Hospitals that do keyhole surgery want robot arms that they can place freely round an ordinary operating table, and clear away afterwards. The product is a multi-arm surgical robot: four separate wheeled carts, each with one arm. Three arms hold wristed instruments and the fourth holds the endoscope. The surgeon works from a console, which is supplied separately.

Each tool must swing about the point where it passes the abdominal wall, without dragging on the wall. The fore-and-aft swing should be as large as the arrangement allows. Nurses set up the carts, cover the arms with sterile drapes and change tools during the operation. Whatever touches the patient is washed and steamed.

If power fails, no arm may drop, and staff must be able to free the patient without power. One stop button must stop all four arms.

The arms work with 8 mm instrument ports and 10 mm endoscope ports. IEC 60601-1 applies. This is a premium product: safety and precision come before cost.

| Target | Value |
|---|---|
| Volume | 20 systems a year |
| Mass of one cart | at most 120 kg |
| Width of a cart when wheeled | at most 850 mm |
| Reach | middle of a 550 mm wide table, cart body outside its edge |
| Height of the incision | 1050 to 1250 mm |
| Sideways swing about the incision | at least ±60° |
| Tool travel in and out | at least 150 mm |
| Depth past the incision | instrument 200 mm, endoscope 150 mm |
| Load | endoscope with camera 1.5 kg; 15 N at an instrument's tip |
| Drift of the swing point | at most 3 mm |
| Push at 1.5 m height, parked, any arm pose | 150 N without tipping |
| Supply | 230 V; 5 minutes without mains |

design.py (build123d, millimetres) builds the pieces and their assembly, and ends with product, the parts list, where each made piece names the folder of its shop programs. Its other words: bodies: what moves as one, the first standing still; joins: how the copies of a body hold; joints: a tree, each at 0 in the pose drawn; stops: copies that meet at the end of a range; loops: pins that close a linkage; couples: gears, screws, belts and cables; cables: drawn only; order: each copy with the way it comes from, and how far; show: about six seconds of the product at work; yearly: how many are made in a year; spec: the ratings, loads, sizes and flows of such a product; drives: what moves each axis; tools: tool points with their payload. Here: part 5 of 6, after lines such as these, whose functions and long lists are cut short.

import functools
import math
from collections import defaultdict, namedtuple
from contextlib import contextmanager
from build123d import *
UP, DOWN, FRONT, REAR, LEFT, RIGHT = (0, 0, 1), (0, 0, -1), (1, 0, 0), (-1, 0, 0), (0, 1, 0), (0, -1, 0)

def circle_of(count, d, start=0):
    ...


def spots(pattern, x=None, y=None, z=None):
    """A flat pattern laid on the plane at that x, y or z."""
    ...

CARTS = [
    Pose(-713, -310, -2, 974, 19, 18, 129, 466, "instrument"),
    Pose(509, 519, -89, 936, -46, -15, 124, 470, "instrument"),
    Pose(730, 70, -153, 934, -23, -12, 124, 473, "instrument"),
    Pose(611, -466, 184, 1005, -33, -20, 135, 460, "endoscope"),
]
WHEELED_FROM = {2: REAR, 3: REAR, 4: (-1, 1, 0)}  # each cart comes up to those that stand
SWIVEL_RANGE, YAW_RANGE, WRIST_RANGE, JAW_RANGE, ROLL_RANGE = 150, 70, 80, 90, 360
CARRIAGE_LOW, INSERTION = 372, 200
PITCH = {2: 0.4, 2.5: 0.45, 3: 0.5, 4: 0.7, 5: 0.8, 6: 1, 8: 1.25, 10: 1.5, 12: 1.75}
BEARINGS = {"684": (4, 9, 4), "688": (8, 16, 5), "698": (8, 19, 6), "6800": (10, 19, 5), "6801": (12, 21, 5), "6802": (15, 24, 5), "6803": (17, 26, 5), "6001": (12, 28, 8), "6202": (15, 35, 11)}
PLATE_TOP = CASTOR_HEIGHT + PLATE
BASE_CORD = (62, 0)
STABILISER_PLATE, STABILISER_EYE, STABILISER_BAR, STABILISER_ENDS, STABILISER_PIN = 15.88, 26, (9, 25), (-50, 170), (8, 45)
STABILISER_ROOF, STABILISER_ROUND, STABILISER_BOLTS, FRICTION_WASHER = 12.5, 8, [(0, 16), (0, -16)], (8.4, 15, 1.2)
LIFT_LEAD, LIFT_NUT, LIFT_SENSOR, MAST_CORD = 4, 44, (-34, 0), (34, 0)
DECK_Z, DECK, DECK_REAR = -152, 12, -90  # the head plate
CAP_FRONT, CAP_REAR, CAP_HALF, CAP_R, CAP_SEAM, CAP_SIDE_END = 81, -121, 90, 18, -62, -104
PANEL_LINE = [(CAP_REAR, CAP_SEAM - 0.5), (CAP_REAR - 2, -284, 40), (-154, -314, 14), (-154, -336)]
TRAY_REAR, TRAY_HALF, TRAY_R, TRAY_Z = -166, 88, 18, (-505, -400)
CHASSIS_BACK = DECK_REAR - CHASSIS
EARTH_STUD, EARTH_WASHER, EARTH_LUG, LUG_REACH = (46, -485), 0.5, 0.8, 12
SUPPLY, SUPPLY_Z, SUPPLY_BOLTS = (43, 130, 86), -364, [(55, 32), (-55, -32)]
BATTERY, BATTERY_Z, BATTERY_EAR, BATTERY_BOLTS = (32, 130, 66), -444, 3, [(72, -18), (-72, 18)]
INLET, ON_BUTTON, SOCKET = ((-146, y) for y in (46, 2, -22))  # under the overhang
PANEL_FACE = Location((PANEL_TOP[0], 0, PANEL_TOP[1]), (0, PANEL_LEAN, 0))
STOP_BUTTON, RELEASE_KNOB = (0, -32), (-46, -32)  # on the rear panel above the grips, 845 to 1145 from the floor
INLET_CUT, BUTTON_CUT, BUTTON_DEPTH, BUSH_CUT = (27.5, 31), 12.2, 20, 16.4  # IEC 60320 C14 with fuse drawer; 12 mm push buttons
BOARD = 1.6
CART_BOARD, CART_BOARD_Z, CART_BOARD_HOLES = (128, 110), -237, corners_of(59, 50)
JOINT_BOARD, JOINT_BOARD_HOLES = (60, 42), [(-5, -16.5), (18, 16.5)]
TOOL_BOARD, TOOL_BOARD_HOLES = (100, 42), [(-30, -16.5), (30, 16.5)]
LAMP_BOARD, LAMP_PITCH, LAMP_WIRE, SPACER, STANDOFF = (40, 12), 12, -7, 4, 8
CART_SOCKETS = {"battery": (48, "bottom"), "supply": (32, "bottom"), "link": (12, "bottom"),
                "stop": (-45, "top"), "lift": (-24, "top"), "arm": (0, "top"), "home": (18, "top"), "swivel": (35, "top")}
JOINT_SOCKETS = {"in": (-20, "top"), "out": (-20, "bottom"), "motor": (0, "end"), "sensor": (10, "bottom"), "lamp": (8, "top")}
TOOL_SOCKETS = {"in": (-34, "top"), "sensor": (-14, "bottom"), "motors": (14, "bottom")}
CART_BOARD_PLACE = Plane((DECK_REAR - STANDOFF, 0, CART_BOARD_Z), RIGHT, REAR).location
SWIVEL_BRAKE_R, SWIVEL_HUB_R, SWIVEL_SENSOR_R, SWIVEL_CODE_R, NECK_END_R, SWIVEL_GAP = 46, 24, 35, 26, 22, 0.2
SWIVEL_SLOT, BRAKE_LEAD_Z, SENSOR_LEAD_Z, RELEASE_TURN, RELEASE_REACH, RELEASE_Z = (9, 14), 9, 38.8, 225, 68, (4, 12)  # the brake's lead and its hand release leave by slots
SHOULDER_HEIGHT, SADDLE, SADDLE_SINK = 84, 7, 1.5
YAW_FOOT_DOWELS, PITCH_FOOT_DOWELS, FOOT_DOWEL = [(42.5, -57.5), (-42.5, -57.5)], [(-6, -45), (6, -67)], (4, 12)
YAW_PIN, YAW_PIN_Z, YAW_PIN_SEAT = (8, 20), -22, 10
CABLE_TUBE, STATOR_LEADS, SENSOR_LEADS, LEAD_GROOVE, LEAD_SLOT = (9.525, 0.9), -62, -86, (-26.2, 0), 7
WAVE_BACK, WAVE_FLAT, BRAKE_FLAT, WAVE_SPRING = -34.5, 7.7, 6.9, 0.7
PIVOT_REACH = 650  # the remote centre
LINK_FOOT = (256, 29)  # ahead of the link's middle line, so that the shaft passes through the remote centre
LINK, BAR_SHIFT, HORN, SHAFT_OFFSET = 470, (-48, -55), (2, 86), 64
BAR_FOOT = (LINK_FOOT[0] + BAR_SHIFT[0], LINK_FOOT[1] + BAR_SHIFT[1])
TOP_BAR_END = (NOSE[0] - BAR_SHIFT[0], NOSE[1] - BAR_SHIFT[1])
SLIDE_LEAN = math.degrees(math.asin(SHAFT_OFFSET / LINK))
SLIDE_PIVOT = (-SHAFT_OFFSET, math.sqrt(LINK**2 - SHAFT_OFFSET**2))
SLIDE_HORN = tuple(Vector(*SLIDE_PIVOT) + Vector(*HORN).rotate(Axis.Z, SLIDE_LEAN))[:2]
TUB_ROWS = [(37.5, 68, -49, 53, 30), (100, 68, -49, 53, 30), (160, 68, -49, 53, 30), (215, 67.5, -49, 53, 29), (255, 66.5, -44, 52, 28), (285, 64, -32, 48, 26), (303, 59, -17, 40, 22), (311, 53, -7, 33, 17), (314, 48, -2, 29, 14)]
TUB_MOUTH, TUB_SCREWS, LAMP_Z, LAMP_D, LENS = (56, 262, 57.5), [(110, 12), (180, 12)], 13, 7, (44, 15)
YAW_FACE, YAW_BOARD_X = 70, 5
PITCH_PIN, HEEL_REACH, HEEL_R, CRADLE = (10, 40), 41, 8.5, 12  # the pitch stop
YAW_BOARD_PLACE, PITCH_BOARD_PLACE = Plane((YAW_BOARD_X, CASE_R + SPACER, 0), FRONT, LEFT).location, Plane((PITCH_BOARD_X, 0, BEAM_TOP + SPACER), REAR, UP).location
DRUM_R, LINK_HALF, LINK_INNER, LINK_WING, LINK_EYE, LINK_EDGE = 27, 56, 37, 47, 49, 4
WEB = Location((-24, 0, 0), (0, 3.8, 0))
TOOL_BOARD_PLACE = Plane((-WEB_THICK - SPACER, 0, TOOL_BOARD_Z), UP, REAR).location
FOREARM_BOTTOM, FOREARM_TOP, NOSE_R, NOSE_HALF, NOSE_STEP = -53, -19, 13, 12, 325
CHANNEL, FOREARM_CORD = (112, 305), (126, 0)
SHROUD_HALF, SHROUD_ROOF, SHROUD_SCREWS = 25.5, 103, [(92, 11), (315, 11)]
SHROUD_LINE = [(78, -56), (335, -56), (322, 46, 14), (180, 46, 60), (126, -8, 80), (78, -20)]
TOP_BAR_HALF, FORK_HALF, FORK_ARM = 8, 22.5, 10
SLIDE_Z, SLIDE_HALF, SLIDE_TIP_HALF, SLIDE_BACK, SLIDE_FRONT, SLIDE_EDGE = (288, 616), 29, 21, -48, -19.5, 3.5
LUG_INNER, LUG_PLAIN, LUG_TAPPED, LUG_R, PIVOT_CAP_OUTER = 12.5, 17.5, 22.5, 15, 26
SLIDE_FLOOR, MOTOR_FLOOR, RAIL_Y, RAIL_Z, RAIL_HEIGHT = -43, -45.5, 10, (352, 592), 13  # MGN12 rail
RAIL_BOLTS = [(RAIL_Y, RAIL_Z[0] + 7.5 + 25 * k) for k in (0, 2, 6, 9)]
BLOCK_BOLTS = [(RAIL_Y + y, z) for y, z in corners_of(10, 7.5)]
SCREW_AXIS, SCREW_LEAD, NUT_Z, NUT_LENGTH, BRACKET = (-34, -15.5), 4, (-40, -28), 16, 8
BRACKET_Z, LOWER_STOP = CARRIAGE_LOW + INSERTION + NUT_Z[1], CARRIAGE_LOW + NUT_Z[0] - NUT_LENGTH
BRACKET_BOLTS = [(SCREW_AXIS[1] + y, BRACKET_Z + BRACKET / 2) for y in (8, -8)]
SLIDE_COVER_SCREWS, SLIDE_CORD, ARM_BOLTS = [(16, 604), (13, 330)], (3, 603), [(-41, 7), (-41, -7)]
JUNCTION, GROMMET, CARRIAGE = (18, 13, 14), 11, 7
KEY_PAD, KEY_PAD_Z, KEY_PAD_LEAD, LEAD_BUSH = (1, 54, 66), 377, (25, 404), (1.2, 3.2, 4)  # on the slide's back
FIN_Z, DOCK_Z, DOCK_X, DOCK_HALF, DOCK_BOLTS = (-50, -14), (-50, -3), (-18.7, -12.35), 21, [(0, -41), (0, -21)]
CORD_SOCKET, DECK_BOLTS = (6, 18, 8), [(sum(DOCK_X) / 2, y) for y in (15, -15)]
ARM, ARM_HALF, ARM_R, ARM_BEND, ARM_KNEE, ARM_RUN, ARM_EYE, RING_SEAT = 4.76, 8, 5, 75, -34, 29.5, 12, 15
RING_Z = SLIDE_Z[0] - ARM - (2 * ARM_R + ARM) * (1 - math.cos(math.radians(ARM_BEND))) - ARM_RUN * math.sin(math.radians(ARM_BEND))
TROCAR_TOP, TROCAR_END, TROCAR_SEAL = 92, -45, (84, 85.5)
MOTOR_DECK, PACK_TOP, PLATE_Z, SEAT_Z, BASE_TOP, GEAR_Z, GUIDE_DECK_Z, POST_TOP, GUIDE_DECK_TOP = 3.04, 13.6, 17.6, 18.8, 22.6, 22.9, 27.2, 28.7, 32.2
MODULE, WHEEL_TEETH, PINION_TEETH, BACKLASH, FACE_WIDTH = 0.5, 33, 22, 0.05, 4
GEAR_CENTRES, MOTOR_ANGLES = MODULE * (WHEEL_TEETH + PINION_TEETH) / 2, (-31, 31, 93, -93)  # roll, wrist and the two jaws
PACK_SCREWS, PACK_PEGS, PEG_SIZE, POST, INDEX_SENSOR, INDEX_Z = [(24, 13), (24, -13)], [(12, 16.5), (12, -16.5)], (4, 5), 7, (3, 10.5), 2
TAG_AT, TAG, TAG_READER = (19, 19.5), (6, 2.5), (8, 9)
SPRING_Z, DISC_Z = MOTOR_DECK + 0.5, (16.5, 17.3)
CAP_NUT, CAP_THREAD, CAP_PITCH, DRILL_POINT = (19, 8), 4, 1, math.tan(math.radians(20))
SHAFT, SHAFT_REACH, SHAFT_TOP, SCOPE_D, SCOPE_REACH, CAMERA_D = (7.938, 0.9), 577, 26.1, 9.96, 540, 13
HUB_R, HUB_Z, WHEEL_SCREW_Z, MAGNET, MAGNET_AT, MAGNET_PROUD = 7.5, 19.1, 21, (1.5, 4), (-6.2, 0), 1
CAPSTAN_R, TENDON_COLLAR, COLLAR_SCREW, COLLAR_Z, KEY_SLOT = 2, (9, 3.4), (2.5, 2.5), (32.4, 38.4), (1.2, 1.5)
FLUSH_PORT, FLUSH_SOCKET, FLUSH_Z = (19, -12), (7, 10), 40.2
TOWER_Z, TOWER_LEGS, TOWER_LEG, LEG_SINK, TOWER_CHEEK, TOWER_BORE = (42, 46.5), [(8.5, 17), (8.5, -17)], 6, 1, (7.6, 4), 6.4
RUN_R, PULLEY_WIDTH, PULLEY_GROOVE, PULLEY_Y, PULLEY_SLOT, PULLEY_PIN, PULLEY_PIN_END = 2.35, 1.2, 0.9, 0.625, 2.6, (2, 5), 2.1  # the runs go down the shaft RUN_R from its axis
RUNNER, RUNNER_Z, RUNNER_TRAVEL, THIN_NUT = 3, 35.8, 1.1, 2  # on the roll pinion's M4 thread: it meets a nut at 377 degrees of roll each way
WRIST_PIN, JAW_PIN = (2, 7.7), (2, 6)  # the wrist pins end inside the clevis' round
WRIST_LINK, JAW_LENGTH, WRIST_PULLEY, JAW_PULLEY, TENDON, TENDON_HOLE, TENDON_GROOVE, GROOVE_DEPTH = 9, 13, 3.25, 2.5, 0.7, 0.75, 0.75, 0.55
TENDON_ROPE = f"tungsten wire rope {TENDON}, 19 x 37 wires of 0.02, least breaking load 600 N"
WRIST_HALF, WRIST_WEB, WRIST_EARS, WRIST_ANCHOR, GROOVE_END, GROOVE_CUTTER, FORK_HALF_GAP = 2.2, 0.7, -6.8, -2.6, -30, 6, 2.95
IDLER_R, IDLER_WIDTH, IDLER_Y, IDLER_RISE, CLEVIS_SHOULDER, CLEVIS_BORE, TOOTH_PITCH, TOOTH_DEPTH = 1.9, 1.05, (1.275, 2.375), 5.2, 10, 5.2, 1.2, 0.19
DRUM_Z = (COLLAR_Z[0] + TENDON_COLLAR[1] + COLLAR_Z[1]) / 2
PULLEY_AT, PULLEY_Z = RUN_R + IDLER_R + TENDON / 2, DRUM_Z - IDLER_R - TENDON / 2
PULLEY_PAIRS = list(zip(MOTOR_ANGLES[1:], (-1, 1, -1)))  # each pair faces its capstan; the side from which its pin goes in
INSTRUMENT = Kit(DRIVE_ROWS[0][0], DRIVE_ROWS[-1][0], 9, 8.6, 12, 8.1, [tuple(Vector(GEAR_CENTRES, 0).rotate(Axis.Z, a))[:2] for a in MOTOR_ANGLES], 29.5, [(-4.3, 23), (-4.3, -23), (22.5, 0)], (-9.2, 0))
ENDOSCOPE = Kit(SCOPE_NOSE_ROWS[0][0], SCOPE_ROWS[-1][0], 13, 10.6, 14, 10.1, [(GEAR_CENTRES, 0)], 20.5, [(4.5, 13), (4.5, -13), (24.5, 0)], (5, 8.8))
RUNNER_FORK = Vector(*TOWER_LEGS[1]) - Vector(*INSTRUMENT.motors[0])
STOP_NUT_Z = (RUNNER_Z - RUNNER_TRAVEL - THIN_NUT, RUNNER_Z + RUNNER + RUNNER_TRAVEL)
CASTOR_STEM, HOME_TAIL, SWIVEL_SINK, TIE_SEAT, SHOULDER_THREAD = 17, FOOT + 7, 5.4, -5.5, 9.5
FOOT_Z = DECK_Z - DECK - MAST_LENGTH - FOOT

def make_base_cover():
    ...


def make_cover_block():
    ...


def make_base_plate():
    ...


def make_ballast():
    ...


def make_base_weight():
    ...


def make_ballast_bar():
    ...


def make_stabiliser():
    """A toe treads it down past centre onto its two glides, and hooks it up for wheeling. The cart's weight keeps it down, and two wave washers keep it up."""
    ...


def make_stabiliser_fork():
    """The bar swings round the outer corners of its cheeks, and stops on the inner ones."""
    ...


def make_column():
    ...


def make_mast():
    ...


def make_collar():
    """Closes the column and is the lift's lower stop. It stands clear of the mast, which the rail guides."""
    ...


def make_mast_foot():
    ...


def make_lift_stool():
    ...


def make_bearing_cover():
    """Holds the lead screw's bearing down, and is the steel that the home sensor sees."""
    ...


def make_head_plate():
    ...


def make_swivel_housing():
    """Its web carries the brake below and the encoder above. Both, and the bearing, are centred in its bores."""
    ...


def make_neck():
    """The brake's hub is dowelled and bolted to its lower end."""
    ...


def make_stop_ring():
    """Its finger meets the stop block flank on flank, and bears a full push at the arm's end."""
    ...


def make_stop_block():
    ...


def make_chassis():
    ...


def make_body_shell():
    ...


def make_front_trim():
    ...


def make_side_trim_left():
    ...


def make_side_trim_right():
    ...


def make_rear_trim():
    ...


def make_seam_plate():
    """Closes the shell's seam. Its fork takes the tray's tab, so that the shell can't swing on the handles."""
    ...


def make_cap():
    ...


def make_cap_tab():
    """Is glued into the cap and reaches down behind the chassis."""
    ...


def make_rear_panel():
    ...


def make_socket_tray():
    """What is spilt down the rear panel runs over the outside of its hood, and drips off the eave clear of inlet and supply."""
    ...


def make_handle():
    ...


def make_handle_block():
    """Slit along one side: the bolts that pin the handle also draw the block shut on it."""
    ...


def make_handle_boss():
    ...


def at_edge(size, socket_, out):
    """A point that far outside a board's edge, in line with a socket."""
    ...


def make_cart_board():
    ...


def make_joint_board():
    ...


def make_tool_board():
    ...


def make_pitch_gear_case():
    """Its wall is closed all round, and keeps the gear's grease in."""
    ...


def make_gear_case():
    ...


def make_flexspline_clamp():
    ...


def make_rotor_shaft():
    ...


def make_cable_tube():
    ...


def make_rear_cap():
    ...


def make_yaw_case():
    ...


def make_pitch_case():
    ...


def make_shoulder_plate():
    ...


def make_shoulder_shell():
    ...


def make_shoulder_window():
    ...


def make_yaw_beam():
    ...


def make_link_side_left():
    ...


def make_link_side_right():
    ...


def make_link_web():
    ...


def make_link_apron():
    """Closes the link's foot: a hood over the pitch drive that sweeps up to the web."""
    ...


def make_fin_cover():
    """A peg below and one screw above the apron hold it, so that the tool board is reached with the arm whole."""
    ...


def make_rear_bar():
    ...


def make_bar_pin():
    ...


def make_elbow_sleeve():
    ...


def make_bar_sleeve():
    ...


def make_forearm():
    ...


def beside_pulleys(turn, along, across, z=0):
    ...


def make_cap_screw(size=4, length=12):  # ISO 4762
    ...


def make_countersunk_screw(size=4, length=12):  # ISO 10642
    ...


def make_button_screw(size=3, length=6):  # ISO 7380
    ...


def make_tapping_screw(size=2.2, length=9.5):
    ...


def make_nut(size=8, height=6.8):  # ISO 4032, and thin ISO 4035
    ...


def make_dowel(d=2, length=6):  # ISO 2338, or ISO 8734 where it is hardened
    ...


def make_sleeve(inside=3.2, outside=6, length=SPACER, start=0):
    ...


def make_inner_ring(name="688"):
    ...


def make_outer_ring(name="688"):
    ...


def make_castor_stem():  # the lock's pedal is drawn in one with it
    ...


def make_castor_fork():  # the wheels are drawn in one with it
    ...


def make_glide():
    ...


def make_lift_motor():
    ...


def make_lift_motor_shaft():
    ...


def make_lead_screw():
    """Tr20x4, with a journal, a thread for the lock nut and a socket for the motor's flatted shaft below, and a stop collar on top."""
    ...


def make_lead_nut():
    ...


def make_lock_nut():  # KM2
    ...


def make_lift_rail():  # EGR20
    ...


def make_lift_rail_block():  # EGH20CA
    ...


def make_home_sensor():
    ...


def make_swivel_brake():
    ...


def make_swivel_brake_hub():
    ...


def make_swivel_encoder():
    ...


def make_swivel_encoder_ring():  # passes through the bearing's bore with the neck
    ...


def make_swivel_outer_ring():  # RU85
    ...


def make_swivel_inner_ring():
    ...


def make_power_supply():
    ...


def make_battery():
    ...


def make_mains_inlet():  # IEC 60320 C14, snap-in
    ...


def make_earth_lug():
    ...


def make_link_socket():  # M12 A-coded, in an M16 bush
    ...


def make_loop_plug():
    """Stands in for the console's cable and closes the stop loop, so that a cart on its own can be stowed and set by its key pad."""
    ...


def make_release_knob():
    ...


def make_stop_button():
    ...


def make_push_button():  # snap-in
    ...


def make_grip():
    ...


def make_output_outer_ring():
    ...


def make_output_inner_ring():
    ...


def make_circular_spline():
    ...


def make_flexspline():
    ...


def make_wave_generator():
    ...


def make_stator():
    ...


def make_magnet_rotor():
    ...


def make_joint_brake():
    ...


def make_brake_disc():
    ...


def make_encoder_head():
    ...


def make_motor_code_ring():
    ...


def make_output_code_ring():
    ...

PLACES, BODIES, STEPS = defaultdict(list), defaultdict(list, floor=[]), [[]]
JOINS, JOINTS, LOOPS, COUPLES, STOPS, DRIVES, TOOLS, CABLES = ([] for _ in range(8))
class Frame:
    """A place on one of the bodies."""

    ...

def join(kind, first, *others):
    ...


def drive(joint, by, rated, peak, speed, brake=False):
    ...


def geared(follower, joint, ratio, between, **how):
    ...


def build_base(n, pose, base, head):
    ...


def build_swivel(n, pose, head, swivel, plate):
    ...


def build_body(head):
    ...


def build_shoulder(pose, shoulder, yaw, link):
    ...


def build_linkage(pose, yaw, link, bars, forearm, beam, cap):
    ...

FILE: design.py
def build_slide(n, pose, kind, slide, carriage):
    spindle, nut_at = slide.on(f"ball screw {n}").at((*SCREW_AXIS, 0)), carriage.at((*SCREW_AXIS, NUT_Z[0]))
    body = slide.put("Slide body")
    slide.pair("Rail", "Rail block", carriage, FRONT, 30)
    slide.screws("Cap", 3, 8, spots(RAIL_BOLTS, x=SLIDE_FLOOR + 3.5), REAR)
    with slide.group("spindle", FRONT, 35):
        motor = slide.at((*SCREW_AXIS, BRACKET_Z + BRACKET)).pair("Spindle motor", "Ball screw", spindle)
        bracket = slide.put("Motor bracket", DOWN, 245)
        saddle = carriage.put("Carriage", DOWN, 200)
        nut = nut_at.put("Ball nut", DOWN, 150)
    slide.several("Grommet", spots([SLIDE_CORD], x=SLIDE_BACK), FRONT, 8, press=body)
    slide.several("Lead bush", spots([KEY_PAD_LEAD], x=SLIDE_BACK), FRONT, 8, press=body)
    slide.at((SLIDE_FLOOR, *SLIDE_CORD)).put("Junction block", FRONT, 30, glue=body)
    slide.screws("Countersunk", 3, 8, spots(BRACKET_BOLTS, x=SLIDE_BACK), FRONT)
    carriage.screws("Countersunk", 3, 10, spots(BLOCK_BOLTS, x=SLIDE_FLOOR + RAIL_HEIGHT + CARRIAGE), REAR)
    with slide.group("slide cover", FRONT, 35):
        cover = slide.put("Slide cover")
        slide.several("Insert", spots(SLIDE_COVER_SCREWS, x=SLIDE_FLOOR), FRONT, 8, press=cover)
        slide.put("Slide edge", REAR, 30, glue=cover)
    slide.screws("Countersunk", 3, 10, spots(SLIDE_COVER_SCREWS, x=SLIDE_BACK), FRONT)
    dock = carriage.put("Dock", FRONT, 5)
    carriage.screws("Countersunk", 3, 12, spots(DOCK_BOLTS, x=DOCK_X[1]), REAR)
    carriage.at((DOCK_X[0], 0, DOCK_Z[1] - CORD_SOCKET[2] - 0.15)).put("Cord socket", UP, 10, glue=dock)
    slide.put("Trocar arm", DOWN, 10)
    slide.screws("Button", 3, 10, spots(ARM_BOLTS, z=SLIDE_Z[0] - ARM), UP)
    slide.at((0, 0, RING_Z)).put(kind["ring"], UP, 15)
    guide = slide.at((0, 0, RING_Z)).put(kind["nut"], DOWN, 10)
    slide.at((SLIDE_BACK, 0, KEY_PAD_Z)).put("Key pad", REAR, 5, glue=body)
    slide.joint(carriage.body, UP, "slide", (CARRIAGE_LOW, CARRIAGE_LOW + INSERTION), pose.carriage)
    spindle.on(slide.body).joint(spindle.body, UP)
    geared(spindle.body, carriage.body, -360 / SCREW_LEAD, (motor[1], nut), unit=True)
    STOPS.extend({"joint": carriage.body, "at": at - pose.carriage, "between": pair} for at, pair in ((CARRIAGE_LOW, [nut, body]), (CARRIAGE_LOW + INSERTION, [saddle, bracket])))
    drive(carriage.body, motor, 60, 90, 200, brake=True)
    return body, guide


def spindles_of(n, kit, tool):
    """For each motor, the frame on which its shaft, dog, disc and pinion or capstan turn as one. The tongues of the tool lie along its y."""
    names = ("roll pinion", "wrist capstan", "jaw capstan", "second jaw capstan")
    return [tool.on(f"{name} {n}").at((*spot, 0)) * Rot(0, 0, math.degrees(math.atan2(spot[1], spot[0])) + 90) for name, spot in zip(names, kit.motors)]


def build_motor_pack(kit, kind, tool, spindles):
    with tool.group("motor pack", [(0, 0, 2), (70, 0, 0)]):
        tool.put(kind["deck"])
        motors = [spindle.on(tool.body).pair("Tool motor", "Tool motor shaft", spindle, DOWN, 16) for spindle in spindles]
        for spindle in spindles:
            spindle.on(tool.body).joint(spindle.body, UP)
            spindle.at((0, 0, MOTOR_DECK)).put("Washer M3", UP, 8)
            spindle.at((0, 0, SPRING_Z)).put("Dog spring", UP, 8)
            spindle.put("Drive dog", UP, 8)
        with tool.group("motor cover", UP, 15):
            tool.at((*kit.index, INDEX_Z)).put("Index sensor", DOWN, 14, glue=(cover := tool.put(kind["cover"])))
            if kit is INSTRUMENT:
                tool.at((*TAG_AT, MOTOR_DECK)).put("Tag reader", DOWN, 14, glue=cover)
        with tool.group("motor housing", DOWN, 60):
            housing = tool.put(kind["housing"])
            tool.several("Insert", spots(PACK_SCREWS, z=0), DOWN, 8, press=housing)
            if kit is ENDOSCOPE:
                tool.put("Scope nose", DOWN, 5, glue=housing)
        tool.screws("Countersunk", 3, 20, spots(PACK_SCREWS, z=PACK_TOP), DOWN)
    tool.screws("Button", 3, 8, spots(DECK_BOLTS, z=MOTOR_DECK), DOWN)
    with tool.group("adapter", UP, PACK_TOP - kit.nose + 10):
        body = tool.put(kind["adapter"])
        for spindle in spindles:
            spindle.put("Adapter disc", UP, 8)
        tool.put(kind["plate"], UP, 12, glue=body)
    tool.at((0, 0, kit.nose)).put(kind["nut"], DOWN, 10)
    return motors, body


def roll_wheel(roll, name, shaft_d, way, travel, **joins):
    roll = roll * Rot(0, 0, 180)  # a gap faces the pinion
    with roll.group("roll wheel", way, travel):
        wheel = roll.put(name, **joins)
        roll.at((*MAGNET_AT, HUB_Z - MAGNET_PROUD)).put("Index magnet", DOWN, 5, glue=wheel)
    roll.screws("Set", 2, 2, [(shaft_d / 2 + 2, 0, WHEEL_SCREW_Z)], REAR)
    return wheel


def close_tool(kit, kind, tool, adapter_):
    with tool.group("case", UP, 40):
        case = tool.put(kind["case"], snap=adapter_)
        tool.several("Insert", spots(kit.posts, z=GUIDE_DECK_TOP), UP, 20, press=case)
        lid = tool.put(kind["lid"], UP, 12, glue=tool.put(kind["rim"], UP, 5, glue=case))
        if kit is INSTRUMENT:
            tool.at((*FLUSH_PORT, kit.top + 4.5)).put("Flush socket", UP, 12, glue=lid)
    tool.screws("Countersunk", 3, 20, spots(kit.posts, z=SEAT_Z), UP)


def roll_drive(tool, roll, motor, pinion, wheel):
    tool.joint(roll.body, UP, ends=(-ROLL_RANGE, ROLL_RANGE))
    geared(roll.body.replace("roll", "roll pinion"), roll.body, -WHEEL_TEETH / PINION_TEETH, (pinion, wheel))
    drive(roll.body, motor, 0.4, 0.6, 300)


def build_wrist(n, fork, shaft):
    wrist = fork.on(f"wrist {n}")
    with fork.group("wrist", DOWN, 8):
        clevis = fork.put("Shaft clevis", glue=shaft)
        idlers = lambda z: [fork.bring([fork.at((0, hand * y, z), LEFT).copy("Idler") for hand in (1, -1)], FRONT, 8) for y in IDLER_Y]
        idlers(IDLER_RISE)
        tips = [wrist.put("Wrist clevis", DOWN, 10)]
        idlers(0)
        fork.several("Wrist pin", [(0, -WRIST_PIN[1] / 2, z) for z in (0, IDLER_RISE)], RIGHT, 9, press=clevis)
        for name, turn in (("jaw", 0), ("second jaw", 180)):
            jaw = wrist.at((0, 0, -WRIST_LINK)) * Rot(0, 0, turn)
            tips.append(jaw.on(f"{name} {n}").put("Jaw", LEFT, 10))
            wrist.at((0, 0, -WRIST_LINK)).joint(f"{name} {n}", FRONT, ends=(-JAW_RANGE, JAW_RANGE))
        wrist.at((-JAW_PIN[1] / 2, 0, -WRIST_LINK), REAR).put("Jaw pin", UP, 8, press=tips[0])
    fork.joint(wrist.body, LEFT, ends=(-WRIST_RANGE, WRIST_RANGE))
    TOOLS.append({"on": tips[1], "at": wrist.point(z=-WRIST_LINK - JAW_LENGTH), "payload_kg": 1.5})
    return clevis


def build_roll_stop(n, tool, spindle, pinion):
    at = tool.at((*INSTRUMENT.motors[0], RUNNER_Z)) * Rot(0, 0, math.degrees(math.atan2(RUNNER_FORK.Y, RUNNER_FORK.X)))
    lower = spindle.at((0, 0, STOP_NUT_Z[0])).put("Stop nut", UP, 12, glue=pinion)
    runner = at.on(f"roll stop {n}").put("Roll stop", UP, 10)
    upper = spindle.at((0, 0, STOP_NUT_Z[1])).put("Stop nut", UP, 5, glue=pinion)
    at.joint(f"roll stop {n}", UP, "slide", (-RUNNER_TRAVEL, RUNNER_TRAVEL))
    geared(f"roll stop {n}", spindle.body, -PITCH[4] / 360, (runner, pinion))
    STOPS.extend({"joint": f"roll stop {n}", "at": hand * RUNNER_TRAVEL, "between": [runner, nut]} for hand, nut in ((-1, lower), (1, upper)))


def build_tower(tool, spindles, capstans):
    with tool.group("tower", UP, 18):
        tower = tool.put("Pulley tower")
        for turn, hand in PULLEY_PAIRS:
            pair = (tool * Rot(0, 0, turn)).at((PULLEY_AT, 0, PULLEY_Z))
            for y in (PULLEY_Y, -PULLEY_Y):
                pair.bring([pair.at((0, y, 0), LEFT).copy("Tendon pulley")], DOWN, 8)
            pair.several("Pulley pin", [(0, -hand * PULLEY_PIN_END, 0)], (0, -hand, 0), 10, press=tower)
        for spindle, capstan in zip(spindles, capstans):
            join("press", capstan, spindle.on(tool.body).at((0, 0, TOWER_Z[1] - BEARINGS["684"][2])).bearing("684", spindle.body, UP, 6, press=tower))
    tool.screws("Countersunk", 3, 20, spots(TOWER_LEGS, z=TOWER_Z[1]), DOWN)


def build_instrument(n, tool, spindles, motors):
    """It is strung and tensioned in the open, before its case goes on."""
    roll = tool.on(f"roll {n}") * Rot(0, 0, MOTOR_ANGLES[0])
    fork = tool.on(roll.body).at((0, 0, -SHAFT_REACH))
    deck = tool.put("Guide deck")
    race = tool.at((0, 0, GUIDE_DECK_Z)).bearing("688", roll.body, DOWN, 8, press=deck)  # angular contact, preloaded by the tendons; its outer ring's thrust face is up, against the tower
    races = [spindle.on(tool.body).at((0, 0, GUIDE_DECK_Z)).bearing("684", spindle.body, DOWN, 8, press=deck) for spindle in spindles]
    with roll.group("shaft", DOWN, 10):
        shaft = roll.put("Instrument shaft")
        wheel = roll_wheel(roll, "Roll wheel", SHAFT[0], UP, 10, glue=shaft, press=race)
        clevis = build_wrist(n, fork, shaft)
    pinion, *capstans = [(spindle * Rot(0, 0, -90)).put(name, DOWN, 25, press=inner) for spindle, name, inner in zip(spindles, ("Roll pinion", *["Capstan"] * 3), races)]
    with tool.group("instrument base", DOWN, SHAFT_REACH + 60):
        tool.at((*TAG_AT, BASE_TOP)).put("Tool tag", UP, 5, glue=tool.put("Instrument base"))
    for spindle, motor, name, pulley in zip(spindles[1:], motors[1:], ("wrist", "jaw", "second jaw"), (WRIST_PULLEY, JAW_PULLEY, JAW_PULLEY)):
        for z in COLLAR_Z:
            collar = spindle.at((0, 0, z)) * Rot(0, 0, -90)
            collar.put("Tendon collar", UP, 16)
            collar.screws("Set", *COLLAR_SCREW, [(CAPSTAN_R + COLLAR_SCREW[1], 0, TENDON_COLLAR[1] / 2)], REAR)
        ratio = (pulley + TENDON / 2) / (CAPSTAN_R + TENDON / 2)
        COUPLES.append({"follows": spindle.body, "drive": f"{name} {n}", "ratio": ratio, "cable": True})
        drive(f"{name} {n}", motor, round(0.22 * ratio, 2), round(0.33 * ratio, 2), 300)  # pulleys, idlers and seal take a quarter
        if name != "wrist":
            DRIVES[-1]["with"] = f"wrist {n}"  # to keep a jaw still, its motor turns with the wrist
    build_roll_stop(n, tool, spindles[0], pinion)
    build_tower(tool, spindles[1:], capstans)
    join("glue", clevis, *fork.bring([fork.copy("Gas seal")], in_place="poured"))
    roll_drive(tool, roll, motors[0], pinion, wheel)
    return shaft


def build_endoscope(n, tool, spindles, motors):
    roll = tool.on(f"roll {n}")
    scope = roll.put("Laparoscope")
    tool.put("Scope bridge", DOWN, SCOPE_REACH + 40)
    wheel = roll_wheel(roll, "Scope wheel", SCOPE_D, DOWN, SCOPE_REACH + 40)
    pinion = (spindles[0] * Rot(0, 0, -90)).put("Roll pinion", DOWN, 25)
    tool.put("Scope base", DOWN, SCOPE_REACH + 40)
    roll_drive(tool, roll, motors[0], pinion, wheel)
    TOOLS.append({"on": scope, "at": tool.point(z=-SCOPE_REACH), "payload_kg": 1.5})
    return scope


def build_trocar(n, kind, slide, shaft, guide, tip):
    """It slides on the shaft, in its seal, until its funnel meets the guide ring's nut, and comes off at the tip."""
    port, funnel = slide.on(f"trocar {n}"), (TROCAR_TOP - TROCAR_SEAL[1] - 1) / (9.5 - kind["kit"].bore / 2)
    high = round(RING_Z - CAP_NUT[1] + 1 + (10 - CAP_NUT[0] / 2) * funnel - TROCAR_TOP, 2)
    trocar, seal = port.pair(kind["trocar"], f"{kind['trocar']} seal", port, DOWN, TROCAR_TOP + tip + 5)
    slide.on(f"roll {n}").joint(port.body, UP, "turn-slide", (-TROCAR_TOP - tip, high), comes_out=True, holds_by=[seal, shaft])
    STOPS.append({"joint": f"{port.body}.slide", "at": high, "between": [trocar, guide]})


KINDS = {
    "instrument": {"kit": INSTRUMENT, "build": build_instrument, "reach": SHAFT_REACH + WRIST_LINK + JAW_LENGTH, "ring": "Guide ring", "nut": "Cap nut", "deck": "Motor deck", "cover": "Motor cover", "housing": "Drive housing",
                   "adapter": "Sterile adapter", "plate": "Adapter plate", "case": "Instrument case", "rim": "Drive rim", "lid": "Drive lid", "trocar": "Trocar"},
    "endoscope": {"kit": ENDOSCOPE, "build": build_endoscope, "reach": SCOPE_REACH, "ring": "Scope guide ring", "nut": "Scope cap nut", "deck": "Scope deck", "cover": "Scope motor cover", "housing": "Scope housing",
                  "adapter": "Scope adapter", "plate": "Scope adapter plate", "case": "Scope case", "rim": "Scope rim", "lid": "Scope lid", "trocar": "Scope trocar"},
}


def build_cart(n, pose):
    lean = Rot(0, 90 - pose.pitch, 0)
    base = Frame("floor", Pos(pose.x, pose.y) * Rot(0, 0, pose.heading))
    head = base.on(f"lift {n}").at((0, 0, pose.height))
    swivel = head.on(f"swivel {n}") * Rot(0, 0, pose.swivel)
    shoulder = swivel.at((0, 0, SHOULDER_HEIGHT))
    yaw = shoulder.on(f"yaw {n}") * Rot(pose.yaw, 0, 0)
    link = yaw.on(f"pitch {n}").at((LINK_FOOT[0], 0, LINK_FOOT[1])) * lean
    bars = yaw.on(f"rear bars {n}").at((BAR_FOOT[0], 0, BAR_FOOT[1])) * lean
    forearm = link.on(f"forearm {n}").at((0, 0, LINK)) * lean.inverse()
    top_bar = bars.on(f"top bar {n}").at((HORN[0], 0, LINK + HORN[1])) * lean.inverse()
    slide = yaw.on(f"slide {n}").at((PIVOT_REACH, 0, 0)) * lean * Rot(0, SLIDE_LEAN, 0)
    carriage = slide.on(f"insertion {n}").at((0, 0, pose.carriage))
    tool, kind = carriage.at((0, 0, DOCK_Z[1])), KINDS[pose.tool]
    kit = kind["kit"]
    nose, horn = (slide.at((x, 0, z)) for x, z in (SLIDE_PIVOT, SLIDE_HORN))

    with base.group(f"cart {n}", *((WHEELED_FROM[n], 900) if n > 1 else ())):
        build_swivel(n, pose, head, swivel, build_base(n, pose, base, head))
        build_body(head)
        build_linkage(pose, yaw, link, bars, forearm, *build_shoulder(pose, shoulder, yaw, link))
        for child, parent in ((bars, yaw), (forearm, link), (top_bar, bars)):
            child.on(parent.body).joint(child.body, RIGHT)
        nose.on(forearm.body).joint(slide.body, RIGHT)
        LOOPS.extend({"between": [a.body, b.body], "at": a.point(), "axis": a.way(RIGHT)} for a, b in ((bars.at((0, 0, LINK)), forearm), (horn, top_bar)))
        for hand in (1, -1):
            nose.several("Shim", [(0, hand * NOSE_HALF, 0)], (0, -hand, 0), 15)
        with slide.group("slide", FRONT, 60):
            body, guide = build_slide(n, pose, kind, slide, carriage)
        nose.several("Shoulder screw 8x30", [(0, -LUG_PLAIN, 0)], LEFT, 50)
        for name, y, way in (("left", LUG_TAPPED, RIGHT), ("right", -LUG_PLAIN, LEFT)):
            nose.at((0, y, 0), way).put(f"Pivot cap {name}", UP, 10, glue=body)
        with top_bar.group("top bar", (-1, 0, 1), 100):
            rod = top_bar.put("Top bar")
            for hand in (1, -1):
                top_bar.at((TOP_BAR_END[0], hand * NOSE_HALF, TOP_BAR_END[1]), (0, hand, 0)).put("Pivot bush", DOWN, 12, press=rod)
        horn.several("Shoulder screw 6x30", [(0, -LUG_PLAIN, 0)], LEFT, 50)
        for hand in (1, -1):
            top_bar.several("Shoulder screw 6x12", [(0, hand * (FORK_HALF + 12), 0)], (0, -hand, 0), 25)
        for name, hand in (("left", 1), ("right", -1)):
            forearm.put(f"Forearm cover {name}", [(0, hand * 11, 0), (16, 0, 0), (0, hand * 60, 0)])
        forearm.screws("Countersunk", 3, 8, [(x, hand * y, SHROUD_LINE[0][1]) for x, y in SHROUD_SCREWS for hand in (1, -1)], UP)
        spindles = spindles_of(n, kit, tool)
        motors, adapter_ = build_motor_pack(kit, kind, tool, spindles)
        with tool.group("tool", UP, kind["reach"] + 30):
            shaft = kind["build"](n, tool, spindles, motors)
            close_tool(kit, kind, tool, adapter_)
        build_trocar(n, kind, slide, shaft, guide, kind["reach"] - pose.carriage - DOCK_Z[1])
    wire_cart(n, pose, base, head, shoulder, yaw, link, forearm, slide, carriage, tool)


def cable(d, *stretches, finish="grey rubber", sweep=3, least=3, **more):
    """Each stretch is a frame and the corners of the cable's way on it. Corners are bent to 3.2 diameters, or to a least radius; two that lie close open out, up to sweep times, and meet."""
    corners = [(frame.body, Vector(frame.point(*p))) for frame, *points in stretches for p in points]
    runs = [b - a for (_, a), (_, b) in zip(corners, corners[1:])]
    needs = [0, *(max(3.2 * d, least) * math.tan(math.radians(a.get_angle(b)) / 2) for a, b in zip(runs, runs[1:])), 0]
    rooms = [run.length / (lead + tail + 1e-6) for run, lead, tail in zip(runs, needs, needs[1:])]
    backs = [0, *(need * (min(pair) if min(pair) < sweep else 1) for need, pair in zip(needs[1:], zip(rooms, rooms[1:]))), 0]
    through = []
    for (body, start), (after, end), run, lead, tail in zip(corners, corners[1:], runs, backs, backs[1:]):
        way = run.normalized()
        ends = [(body, start + way * lead), (after, end - way * tail)]
        if run.length < 1.35 * (lead + tail):
            ends = ends[:1] if not lead else ends[1:] if not tail else [(body, (ends[0][1] + ends[1][1]) / 2)]
        through += [[on, [round(v, 2) for v in at], [round(v, 4) for v in way]] for on, at in ends if not through or (at - Vector(through[-1][1])).length > 0.3]
    CABLES.append({"d": d, "finish": finish, **more, "through": through})


def plug(at, size, socket_, free=0):
    """A socket's mouth at a board's edge, and a point that far in front of it."""
    return (at, *((*at_edge(size, socket_, out), BOARD + 2.8) for out in ((0, free) if free else (0,))))


def backward(stretch):
    return (stretch[0], *stretch[:0:-1])

# Rails: 230 V from the fused inlet to the supply, and earth to the chassis. 48 V from the supply, or 40 V from the battery, through diodes to the cart board; one fuse of 8 A there feeds the drives, and one of 1 A the controller and the stop loop.
# The supply charges the battery by a lead of its own; one push button switches the battery, and through that lead the supply, on and off.
# The cart board's relay has two poles in series, which switch 48 V, through a soft-start transistor, to the lift driver and to the arm bus with its brakes. A suppressor diode on that rail takes what the motors give back.
# In series with its coil lie both contacts of the stop button, the controller's transistor, and a wired loop through the console, which opens all carts' loops when one of them opens.
# The brakes lie behind the relay. Their 36 V coils are pulsed to suit the rail, which the cart board measures: three quarters of the time at 48 V, and all the time on a run-down battery.
# To free the patient needs no power: a key opens the jaws, the tool is unlatched and drawn out, the knob beside the stop button frees the swivel while it is pulled, each castor has its pedal, and a toe flips each stabiliser up.
# Castors and swivel are freed apart, so the cart is wheeled with its arm braked.
# At the table the arm is set by the key pad on its slide: up and down run the lift; one key frees the swivel; one lets yaw, pitch and insertion follow the hand, whose push the drives read from
# the twist between their two encoders, or from their current. Each acts only while it is held. Without a console, the loop plug closes the stop loop.
# Cart and joint boards make their own 9 V (0.6 A), 5 V and 3.3 V; the tool board makes 24 V (2.8 A, 3.5 A peak), 5 V (0.6 A) and 3.3 V.
# The arm bus carries 48 V (4 A, 7 A for a second) and CAN from board to board.
# Lift motor (3 A, 4.5 A peak) with Hall sensors: cart board, coiled cord.
# Home sensor, swivel brake (0.33 A) and swivel encoder: cart board. Console: CAN and the stop loop, through the link socket.
# Yaw and pitch motors (2.3 A, 4.7 A peak), their brakes (0.14 A) and encoders: one joint board each. Lamp: the pitch joint board.
# Insertion motor (24 V, 1.7 A, 2.5 A peak) with brake and encoder, four tool motors (24 V, 0.25 A) with encoders, index sensor, tag reader and key pad: tool board, with a shunt, a current limit and a data line
# for each motor; by the loom to the slide's junction block, then by a flat cable to the dock's socket. No current crosses the sterile adapter.
# The laparoscope's own lead runs to the vision tower, and is left out with it
# All cores of a motor, sensor or button lie in one sheath. They are threaded with bare crimps and get their keyed plugs afterwards. Plugs and ties are not drawn
# Pitching takes 200 mm of the slide's loom: a loose loop under the elbow and two bows in the forearm's channel give it. The bus has its loop in the tub.
# Each tungsten tendon is crimped at the hole of its jaw or wrist, and each of its ends at a collar, which draws it to 50 N. Inside the shaft a stainless tube 1.1 x 0.18 is crimped on
# each run to stiffen it. These tubes and the turns on the capstans are not drawn
def wire_cart(n, pose, base, head, shoulder, yaw, link, forearm, slide, carriage, tool):
    main, web = head * CART_BOARD_PLACE, link * WEB
    first, second, third = shoulder * YAW_BOARD_PLACE, yaw * PITCH_BOARD_PLACE, web * TOOL_BOARD_PLACE
    cart = lambda name, free=0: plug(main, CART_BOARD, CART_SOCKETS[name], free)
    joint = lambda at, name, free=0: plug(at, JOINT_BOARD, JOINT_SOCKETS[name], free)
    x, rear, groove = DECK_REAR - STANDOFF - BOARD - 2.8, CHASSIS_BACK - SUPPLY[0], DECK_Z - 3.6
    supply_top, floor_z = SUPPLY_Z + SUPPLY[2] / 2, TRAY_Z[0]

    cable(5, (head, (*INLET, floor_z + 24), (*INLET, -462), (rear + 5, INLET[1], -428), (rear + 5, INLET[1], SUPPLY_Z - SUPPLY[2] / 2)), finish="black rubber")
    barrel = (EARTH_STUD[0] - LUG_REACH, EARTH_STUD[1])
    cable(2, (head, (INLET[0] + INLET_CUT[0] / 2, *barrel), (CHASSIS_BACK - 4, *barrel)), finish="green and yellow rubber")
    cable(4, (head, (x, -CART_SOCKETS["supply"][0], supply_top)), cart("supply"), finish="red rubber")
    for k, colour in ((1, "red"), (-1, "black")):
        y, (_, edge) = -CART_SOCKETS["battery"][0] + 2 * k, CART_SOCKETS["battery"]
        cable(2.5, (head, (x, -BATTERY[1] / 2, BATTERY_Z + 2 * k), (x, 2 * k - 79, BATTERY_Z + 2 * k), (x, 2 * k - 79, supply_top + 10 - 2 * k)),
              backward(plug(main, CART_BOARD, (-y, edge), 19 + 2 * k)), finish=f"{colour} rubber")
    side_y, lower, upper = BATTERY[1] / 2, BATTERY_Z + 16, SUPPLY_Z - 30
    cable(3.5, (head, *((rear + 22, y, z) for y, z in ((side_y, upper), (side_y + 13, upper), (side_y + 13, lower), (side_y, lower)))), finish="red rubber")
    cable(3.5, (head, (*ON_BUTTON, floor_z + BUTTON_DEPTH), (*ON_BUTTON, -465), (CHASSIS_BACK - BATTERY[0], ON_BUTTON[1], -465)))
    cable(4, (head, (*SOCKET, floor_z + 16), (*SOCKET, -450), (rear - 5, -CART_SOCKETS["link"][0], supply_top + 10)), backward(cart("link", 19)))
    stop_y, lever = -CART_SOCKETS["stop"][0], tuple(Vector(RELEASE_REACH, 0).rotate(Axis.Z, RELEASE_TURN))[:2]
    cable(3.5, cart("stop", 6), (head, (x - 8, stop_y - 14, DECK_Z - 10), (x - 8, stop_y - 14, DECK_Z + 10), (x, STOP_BUTTON[0], -115)), (head * PANEL_FACE, (x - PANEL_LINE[0][0], STOP_BUTTON[0], STOP_BUTTON[1] - 7)))
    cable(4, (head, (*lever, DECK_Z + RELEASE_Z[1])), (head * PANEL_FACE, (lever[0] - CAP_REAR, *RELEASE_KNOB), (BUTTON_DEPTH, *RELEASE_KNOB)), finish="black plastic")  # Bowden cable
    for aside, z, r in ((-1.6, BRAKE_LEAD_Z, SWIVEL_BRAKE_R), (1.6, SENSOR_LEAD_Z, SWIVEL_SENSOR_R)):
        y = aside - CART_SOCKETS["swivel"][0]
        cable(3, (head, (x, y, CART_BOARD_Z + CART_BOARD[1] / 2), (x, y, DECK_Z + z), (-80, 0, DECK_Z + z), (-r, 0, DECK_Z + z)))
    cable(2.5, cart("home", 6), (head, (x, -5.5, groove), (0, -5.5, groove), (0, -5.5, -190), (*LIFT_SENSOR, -250), (*LIFT_SENSOR, FOOT_Z + HOME_TAIL)))
    low, high = PLATE_TOP + 30, pose.height + FOOT_Z - 22
    coil = [(base if k > 9 else head.at((0, 0, -pose.height)), (60 + a, b, high + (low - high) * k / 18)) for k, (a, b) in enumerate(circle_of(3, 60, 180) * 6 + circle_of(3, 60, 180)[:1])]
    cable(4.5, cart("lift", 5), (head, (x, 5.4, groove), (4, 5.4, groove), (4, 5.4, -190), (*MAST_CORD, -250), (*MAST_CORD, FOOT_Z - 10)), *coil[1:-1],
          (base, (*BASE_CORD, PLATE_TOP + 12), (*BASE_CORD, 61), (28.5, 0, 61)), finish="black rubber", sweep=1)

    cable(4.5, cart("arm"), (head, (x, 0, groove), (5, 0, groove)), (shoulder, (5, 0, -39.5), (-46, 0, -39.5), (-46, 42.4, -38)), backward(joint(first, "in", 17)), sweep=1.5)
    cable(3, joint(first, "motor", 16), (shoulder, (-41, 42.4, -20), (-41, -50, -20), (YAW_FACE + STATOR_LEADS, -50, 0), (YAW_FACE + STATOR_LEADS, -24, 0)), finish="orange rubber", sweep=2)
    cable(3, joint(first, "sensor", 21), (shoulder, (YAW_FACE + SENSOR_LEADS, -44, 42), (YAW_FACE + SENSOR_LEADS, -44, 0), (YAW_FACE + SENSOR_LEADS, -22, 0)), sweep=1.5)
    cable(4.5, joint(first, "out", 17), (shoulder, (-50, 0, 38), (-50, 0, 0)), (yaw, (97, 0, 0), (97, -52, -3)), backward(joint(second, "in", 31)), sweep=1.5)
    foot_x, foot_z = LINK_FOOT
    cable(3, joint(second, "motor", 28), (yaw, (foot_x - 52, -LINK_EYE - STATOR_LEADS, foot_z), (foot_x - 24, -LINK_EYE - STATOR_LEADS, foot_z)), finish="orange rubber")
    lead = lambda r: (foot_x + r * math.cos(math.radians(300)), -LINK_EYE - SENSOR_LEADS, foot_z + r * math.sin(math.radians(300)))
    cable(3, joint(second, "sensor", 33), (yaw, (140, 52, -24), (240, 48, -24), lead(58), lead(22)), sweep=1.5)
    cable(1.6, joint(second, "lamp", 12), (yaw, (110, -33, -38), (190, -44, -38), (250, -44, -30), (298, -22, -4), (298, LAMP_WIRE, LAMP_Z), (TUB_ROWS[-1][0] - 8 - BOARD, LAMP_WIRE, LAMP_Z)))
    cable(4.5, joint(second, "out", 21), (yaw, (218, 42, -12), (218, 42, 20), (166, 42, 20)), (web, (-20, 42, 62)), backward(plug(third, TOOL_BOARD, TOOL_SOCKETS["in"], 21)))
    (cord_y, cord_z), slack = SLIDE_CORD, [(163, -45), (163, -5), (194, -5), (194, -45), (225, -45), (225, 0), (256, 0), (256, -45), (288, -45), (300, -8)]
    for name, y in (("motors", -2), ("sensor", 2)):
        cable(3.6, plug(third, TOOL_BOARD, TOOL_SOCKETS[name], 18 + y), (web, (-14.5, -30 - y, 250)), (link, (-16, -30 - y, 305)),
              (forearm, (20 - y, -30 - y, -62), (20 - y, y, -62), (FOREARM_CORD[0] - 7, y, -62), (FOREARM_CORD[0] + 6, y, -45), *((x, y, z) for x, z in slack)),
              (slide, (-72, y, 500), (-57, y, 530), (-57, cord_y + y, cord_z), (SLIDE_FLOOR, cord_y + y, cord_z)), finish="white rubber", least=14, sweep=1.5)
    cable(1.6, (slide, (SCREW_AXIS[0], cord_y - JUNCTION[1] / 2, cord_z), (SCREW_AXIS[0], SCREW_AXIS[1] + 11, cord_z)))
    (key_y, key_z), corner, under = KEY_PAD_LEAD, SLIDE_FLOOR + 2.5, cord_z - JUNCTION[2] / 2 + 1.3
    cable(1, (slide, (SLIDE_BACK, key_y, key_z), (corner, key_y, key_z), (corner, key_y, under), (corner, cord_y + JUNCTION[1] / 2, under)))
    turn, gap, socket_z = 342 + (pose.carriage - CARRIAGE_LOW) / 2, SLIDE_FRONT - 2.7, DOCK_Z[1] - CORD_SOCKET[2] / 2
    cable(0.3, (slide, (gap - 3, cord_y, cord_z - JUNCTION[2] / 2), (gap, cord_y, 590), (gap, 25.3, 570), (-28, 25.3, 540), (-28, 25.3, turn)),
          (carriage, (-28, 11, turn - pose.carriage), (gap, 11, -28), (gap, 11, socket_z), (gap, 0, socket_z), (DOCK_X[0], 0, socket_z)), finish="orange plastic")
    wire_tool(n, KINDS[pose.tool]["kit"], tool)


def wire_tool(n, kit, tool):
    mouth, level = DOCK_X[0] + CORD_SOCKET[0], -CORD_SOCKET[2] / 2
    if kit is ENDOSCOPE:
        cable(1.2, (tool, (mouth, -5, level), (-7, -5, level), (-2, -11, level), (GEAR_CENTRES, -11, level), (GEAR_CENTRES, -11, -30), (GEAR_CENTRES, -6.5, -30)))
        cable(0.8, (tool, (mouth, 5, level), (-7, 5, level), (-2, kit.index[1], level), (*kit.index, level), (*kit.index, INDEX_Z)))
        return
    cable(0.8, (tool, (mouth, 0, level), (*kit.index, level), (*kit.index, INDEX_Z)))
    cable(0.8, (tool, (mouth, 5.5, level / 2), (-8.7, 5.5, level / 2), (-8.7, 22.4, level / 2), (TAG_AT[0], 22.4, level / 2), (TAG_AT[0], 22.4, MOTOR_DECK)))
    for a, b in kit.motors:
        hand = math.copysign(1, b)
        if a > 0:
            cable(1.2, (tool, (mouth, 5.5 * hand, level), (-8.7, 5.5 * hand, level), (-8.7, 23 * hand, level), (a, 23 * hand, level), (a, 19 * hand, -30), (a, b + 6.5 * hand, -30)))
        else:
            cable(1.2, (tool, (mouth, 3 * hand, level), (-8, 3 * hand, level), (-8, 3 * hand, -22), (-6, 8 * hand, -30), (a - 4, b - 5.1 * hand, -33)))
    fork, (port_x, port_y) = tool.on(f"roll {n}").at((0, 0, -SHAFT_REACH)), FLUSH_PORT
    wrist, pitch_r = fork.on(f"wrist {n}"), IDLER_R + TENDON / 2
    cable(1.2, (tool, (port_x, port_y + FLUSH_SOCKET[0] / 2, FLUSH_Z), (port_x, 0, FLUSH_Z), (0, 0, FLUSH_Z)), (fork, (0, 0, CLEVIS_SHOULDER + 12)), finish="white plastic")  # flush tube
    lead = pitch_r * math.tan(math.asin(2 * pitch_r / IDLER_RISE) / 2)
    for (turn, _), name, jaw in zip(PULLEY_PAIRS, ("wrist", "jaw", "second jaw"), (0, 1, -1)):
        for hand in (1, -1):  # the two runs of a tendon, on opposite sides of the wrist's axis
            start = beside_pulleys(turn, GEAR_CENTRES, hand * (CAPSTAN_R + TENDON / 2), DRUM_Z + hand * TENDON / 2)
            over = [beside_pulleys(turn, along, hand * PULLEY_Y, DRUM_Z) for along in (PULLEY_AT + 0.6, RUN_R)]
            through_bore = lambda x, y: [(x, y, z) for z in (CLEVIS_SHOULDER + 6, CLEVIS_SHOULDER - 1.1)]
            if jaw:
                y = hand * IDLER_Y[hand == jaw]
                round_idlers = [(x * hand, y, z) for x, z in ((-pitch_r, IDLER_RISE + 0.5), (-pitch_r, IDLER_RISE - lead), (pitch_r, lead), (pitch_r, -0.6))]
                ends = [(fork, *through_bore(-1.5 * hand, 0.68 * y), *round_idlers), (wrist, (0.85 * jaw, hand * JAW_PULLEY, WRIST_EARS)),
                        (fork.on(f"{name} {n}"), (0.85 * jaw, hand * (JAW_PULLEY + TENDON / 2), 0.3 - WRIST_LINK))]
            else:
                ends = [(fork, *through_bore(2.2 * hand, 0)), (wrist, (hand * (WRIST_PULLEY + TENDON / 2 - 0.05), 0, 0.6))]
            cable(TENDON, (tool.on(f"{name} capstan {n}"), start), (tool, *over), *ends, finish="steel", sweep=1, least=pitch_r, bought=TENDON_ROPE)


for number, stance in enumerate(CARTS, 1):
    build_cart(number, stance)


def copies(name, piece):
    return [place * piece for place in PLACES[name]]


if __name__ == "__main__":
    assembly = Compound(children=[
        *copies("Base plate", make_base_plate()),  # Base plate
        *copies("Stabiliser", make_stabiliser()),  # Stabiliser
        *copies("Glide", make_glide()),  # Glide
        *copies("Stabiliser fork", make_stabiliser_fork()),  # Stabiliser fork
        *copies("Friction washer", make_sleeve(*FRICTION_WASHER)),  # Friction washer
        *copies("Stabiliser pin", make_dowel(*STABILISER_PIN)),  # Stabiliser pin
        *copies("Countersunk screw M6x35", make_countersunk_screw(6, 35)),  # Countersunk screw M6x35
        *copies("Base weight", make_base_weight()),  # Base weight
        *copies("Ballast bar", make_ballast_bar()),  # Ballast bar
        *copies("Countersunk screw M8x35", make_countersunk_screw(8, 35)),  # Countersunk screw M8x35
        *copies("Ballast", make_ballast()),  # Ballast
        *copies("Cap screw M10x70", make_cap_screw(10, 70)),  # Cap screw M10x70
        *copies("Lift stool", make_lift_stool()),  # Lift stool
        *copies("Lift motor", make_lift_motor()),  # Lift motor
        *copies("Lift motor shaft", make_lift_motor_shaft()),  # Lift motor shaft
        *copies("Cap screw M4x40", make_cap_screw(4, 40)),  # Cap screw M4x40
        *copies("Lead screw", make_lead_screw()),  # Lead screw
        *copies("Lead nut", make_lead_nut()),  # Lead nut
        *copies("Bearing cover", make_bearing_cover()),  # Bearing cover
        *copies("Bearing 6202 outer ring", make_outer_ring("6202")),  # Bearing 6202 outer ring
        *copies("Bearing 6202 inner ring", make_inner_ring("6202")),  # Bearing 6202 inner ring
        *copies("Lock nut", make_lock_nut()),  # Lock nut
        *copies("Cap screw M4x12", make_cap_screw(4, 12)),  # Cap screw M4x12
        *copies("Mast foot", make_mast_foot()),  # Mast foot
        *copies("Cap screw M5x35", make_cap_screw(5, 35)),  # Cap screw M5x35
        *copies("Home sensor", make_home_sensor()),  # Home sensor
        *copies("Sensor nut", make_nut(8, 4)),  # Sensor nut
        *copies("Mast", make_mast()),  # Mast
        *copies("Cap screw M6x40", make_cap_screw(6, 40)),  # Cap screw M6x40
        *copies("Lift rail", make_lift_rail()),  # Lift rail
        *copies("Cap screw M5x16", make_cap_screw(5, 16)),  # Cap screw M5x16
        *copies("Lift rail block", make_lift_rail_block()),  # Lift rail block
        *copies("Cap screw M6x30", make_cap_screw(6, 30)),  # Cap screw M6x30
        *copies("Column", make_column()),  # Column
        *copies("Cap screw M8x35", make_cap_screw(8, 35)),  # Cap screw M8x35
        *copies("Countersunk screw M5x12", make_countersunk_screw(5, 12)),  # Countersunk screw M5x12
        *copies("Collar", make_collar()),  # Collar
        *copies("Cap screw M8x25", make_cap_screw(8, 25)),  # Cap screw M8x25
        *copies("Castor stem", make_castor_stem()),  # Castor stem
        *copies("Castor fork", make_castor_fork()),  # Castor fork
        *copies("Base cover", make_base_cover()),  # Base cover
        *copies("Cover block", make_cover_block()),  # Cover block
        *copies("Tapping screw 4.2x28", make_tapping_screw(4.2, 28)),  # Tapping screw 4.2x28
        *copies("Head plate", make_head_plate()),  # Head plate
        *copies("Cap screw M6x20", make_cap_screw(6, 20)),  # Cap screw M6x20
        *copies("Swivel brake", make_swivel_brake()),  # Swivel brake
        *copies("Swivel brake hub", make_swivel_brake_hub()),  # Swivel brake hub
        *copies("Swivel encoder", make_swivel_encoder()),  # Swivel encoder
        *copies("Swivel encoder ring", make_swivel_encoder_ring()),  # Swivel encoder ring
        *copies("Swivel housing", make_swivel_housing()),  # Swivel housing
        *copies("Swivel outer ring", make_swivel_outer_ring()),  # Swivel outer ring
        *copies("Swivel inner ring", make_swivel_inner_ring()),  # Swivel inner ring
        *copies("Cap screw M5x60", make_cap_screw(5, 60)),  # Cap screw M5x60
        *copies("Stop block", make_stop_block()),  # Stop block
        *copies("Cap screw M5x70", make_cap_screw(5, 70)),  # Cap screw M5x70
        *copies("Neck", make_neck()),  # Neck
        *copies("Stop ring", make_stop_ring()),  # Stop ring
        *copies("Cap screw M5x30", make_cap_screw(5, 30)),  # Cap screw M5x30
        *copies("Handle block", make_handle_block()),  # Handle block
        *copies("Body shell", make_body_shell()),  # Body shell
        *copies("Seam plate", make_seam_plate()),  # Seam plate
        *copies("Front trim", make_front_trim()),  # Front trim
        *copies("Rear trim", make_rear_trim()),  # Rear trim
        *copies("Side trim left", make_side_trim_left()),  # Side trim left
        *copies("Side trim right", make_side_trim_right()),  # Side trim right
        *copies("Handle boss", make_handle_boss()),  # Handle boss
        *copies("Handle", make_handle()),  # Handle
        *copies("Grip", make_grip()),  # Grip
        *copies("Cap screw M6x35", make_cap_screw(6, 35)),  # Cap screw M6x35
        *copies("Chassis", make_chassis()),  # Chassis
        *copies("Standoff", make_sleeve(3, 4.2, STANDOFF)),  # Standoff
        *copies("Cart board", make_cart_board()),  # Cart board
        *copies("Power supply", make_power_supply()),  # Power supply
        *copies("Button screw M4x10", make_button_screw(4, 10)),  # Button screw M4x10
        *copies("Lock washer", make_sleeve(4.3, 8, EARTH_WASHER)),  # Lock washer
        *copies("Earth lug", make_earth_lug()),  # Earth lug
        *copies("Button screw M4x6", make_button_screw(4, 6)),  # Button screw M4x6
        *copies("Cap screw M5x12", make_cap_screw(5, 12)),  # Cap screw M5x12
        *copies("Battery", make_battery()),  # Battery
        *copies("Cap screw M4x8", make_cap_screw(4, 8)),  # Cap screw M4x8
        *copies("Cap", make_cap()),  # Cap
        *copies("Cap tab", make_cap_tab()),  # Cap tab
        *copies("Rear panel", make_rear_panel()),  # Rear panel
        *copies("Push button", make_push_button()),  # Push button
        *copies("Stop button", make_stop_button()),  # Stop button
        *copies("Release knob", make_release_knob()),  # Release knob
        *copies("Panel nut", make_nut(16, 8)),  # Panel nut
        *copies("Cap screw M4x16", make_cap_screw(4, 16)),  # Cap screw M4x16
        *copies("Socket tray", make_socket_tray()),  # Socket tray
        *copies("Mains inlet", make_mains_inlet()),  # Mains inlet
        *copies("Link socket", make_link_socket()),  # Link socket
        *copies("Loop plug", make_loop_plug()),  # Loop plug
        *copies("Shoulder plate", make_shoulder_plate()),  # Shoulder plate
        *copies("Countersunk screw M5x16", make_countersunk_screw(5, 16)),  # Countersunk screw M5x16
        *copies("Foot dowel", make_dowel(*FOOT_DOWEL)),  # Foot dowel
        *copies("Yaw case", make_yaw_case()),  # Yaw case
        *copies("Wave spring", make_sleeve(20, 23.6, WAVE_SPRING, -WAVE_SPRING)),  # Wave spring
        *copies("Bearing 6802 outer ring", make_outer_ring("6802")),  # Bearing 6802 outer ring
        *copies("Bearing 6802 inner ring", make_inner_ring("6802")),  # Bearing 6802 inner ring
        *copies("Stator", make_stator()),  # Stator
        *copies("Rotor shaft", make_rotor_shaft()),  # Rotor shaft
        *copies("Wave generator", make_wave_generator()),  # Wave generator
        *copies("Magnet rotor", make_magnet_rotor()),  # Magnet rotor
        *copies("Bearing 6801 outer ring", make_outer_ring("6801")),  # Bearing 6801 outer ring
        *copies("Bearing 6801 inner ring", make_inner_ring("6801")),  # Bearing 6801 inner ring
        *copies("Circular spline", make_circular_spline()),  # Circular spline
        *copies("Gear case", make_gear_case()),  # Gear case
        *copies("Output outer ring", make_output_outer_ring()),  # Output outer ring
        *copies("Output inner ring", make_output_inner_ring()),  # Output inner ring
        *copies("Flexspline", make_flexspline()),  # Flexspline
        *copies("Flexspline clamp", make_flexspline_clamp()),  # Flexspline clamp
        *copies("Cable tube", make_cable_tube()),  # Cable tube

        *copies("Cap screw M3x45", make_cap_screw(3, 45)),  # Cap screw M3x45
        *copies("Joint brake", make_joint_brake()),  # Joint brake
        *copies("Brake disc", make_brake_disc()),  # Brake disc
        *copies("Encoder head", make_encoder_head()),  # Encoder head
        *copies("Motor code ring", make_motor_code_ring()),  # Motor code ring
        *copies("Output code ring", make_output_code_ring()),  # Output code ring
        *copies("Cap screw M3x20", make_cap_screw(3, 20)),  # Cap screw M3x20
        *copies("Rear cap", make_rear_cap()),  # Rear cap
        *copies("Cap screw M3x25", make_cap_screw(3, 25)),  # Cap screw M3x25
        *copies("Yaw stop pin", make_dowel(*YAW_PIN)),  # Yaw stop pin
        *copies("Board spacer", make_sleeve()),  # Board spacer
        *copies("Joint board", make_joint_board()),  # Joint board
        *copies("Button screw M3x10", make_button_screw(3, 10)),  # Button screw M3x10
        *copies("Shoulder shell", make_shoulder_shell()),  # Shoulder shell
        *copies("Cap screw M4x10", make_cap_screw(4, 10)),  # Cap screw M4x10
        *copies("Shoulder window", make_shoulder_window()),  # Shoulder window
        *copies("Yaw beam", make_yaw_beam()),  # Yaw beam
        *copies("Cap screw M4x20", make_cap_screw(4, 20)),  # Cap screw M4x20
        *copies("Pitch case", make_pitch_case()),  # Pitch case
        *copies("Pitch gear case", make_pitch_gear_case()),  # Pitch gear case
        *copies("Cap screw M5x20", make_cap_screw(5, 20)),  # Cap screw M5x20
        *copies("Bearing 6800 outer ring", make_outer_ring("6800")),  # Bearing 6800 outer ring
        *copies("Bearing 6800 inner ring", make_inner_ring("6800")),  # Bearing 6800 inner ring
        *copies("Bar sleeve", make_bar_sleeve()),  # Bar sleeve
        *copies("Link side right", make_link_side_right()),  # Link side right
        *copies("Pitch stop pin", make_dowel(*PITCH_PIN)),  # Pitch stop pin
        *copies("Countersunk screw M4x16", make_countersunk_screw(4, 16)),  # Countersunk screw M4x16
        *copies("Link side left", make_link_side_left()),  # Link side left
        *copies("Bearing 6803 outer ring", make_outer_ring("6803")),  # Bearing 6803 outer ring
        *copies("Bearing 6803 inner ring", make_inner_ring("6803")),  # Bearing 6803 inner ring
        *copies("Link web", make_link_web()),  # Link web
        *copies("Cap screw M4x14", make_cap_screw(4, 14)),  # Cap screw M4x14
        *copies("Tool board", make_tool_board()),  # Tool board
        *copies("Fin cover", make_fin_cover()),  # Fin cover
        *copies("Insert", make_sleeve(3, 4, 6, -6)),  # Insert
        *copies("Countersunk screw M3x12", make_countersunk_screw(3, 12)),  # Countersunk screw M3x12
        *copies("Link apron", make_link_apron()),  # Link apron
        *copies("Tapping screw 2.9x16", make_tapping_screw(2.9, 16)),  # Tapping screw 2.9x16
        *copies("Rear bar", make_rear_bar()),  # Rear bar
        *copies("Pivot bush", make_sleeve(6.03, 8.06, 10)),  # Pivot bush
        *copies("Bar pin", make_bar_pin()),  # Bar pin
        *copies("Nut M8", make_nut(8, 6.8)),  # Nut M8
        *copies("Forearm", make_forearm()),  # Forearm
        *copies("Bearing 6001 outer ring", make_outer_ring("6001")),  # Bearing 6001 outer ring
        *copies("Bearing 6001 inner ring", make_inner_ring("6001")),  # Bearing 6001 inner ring
        *copies("Elbow sleeve", make_elbow_sleeve()),  # Elbow sleeve
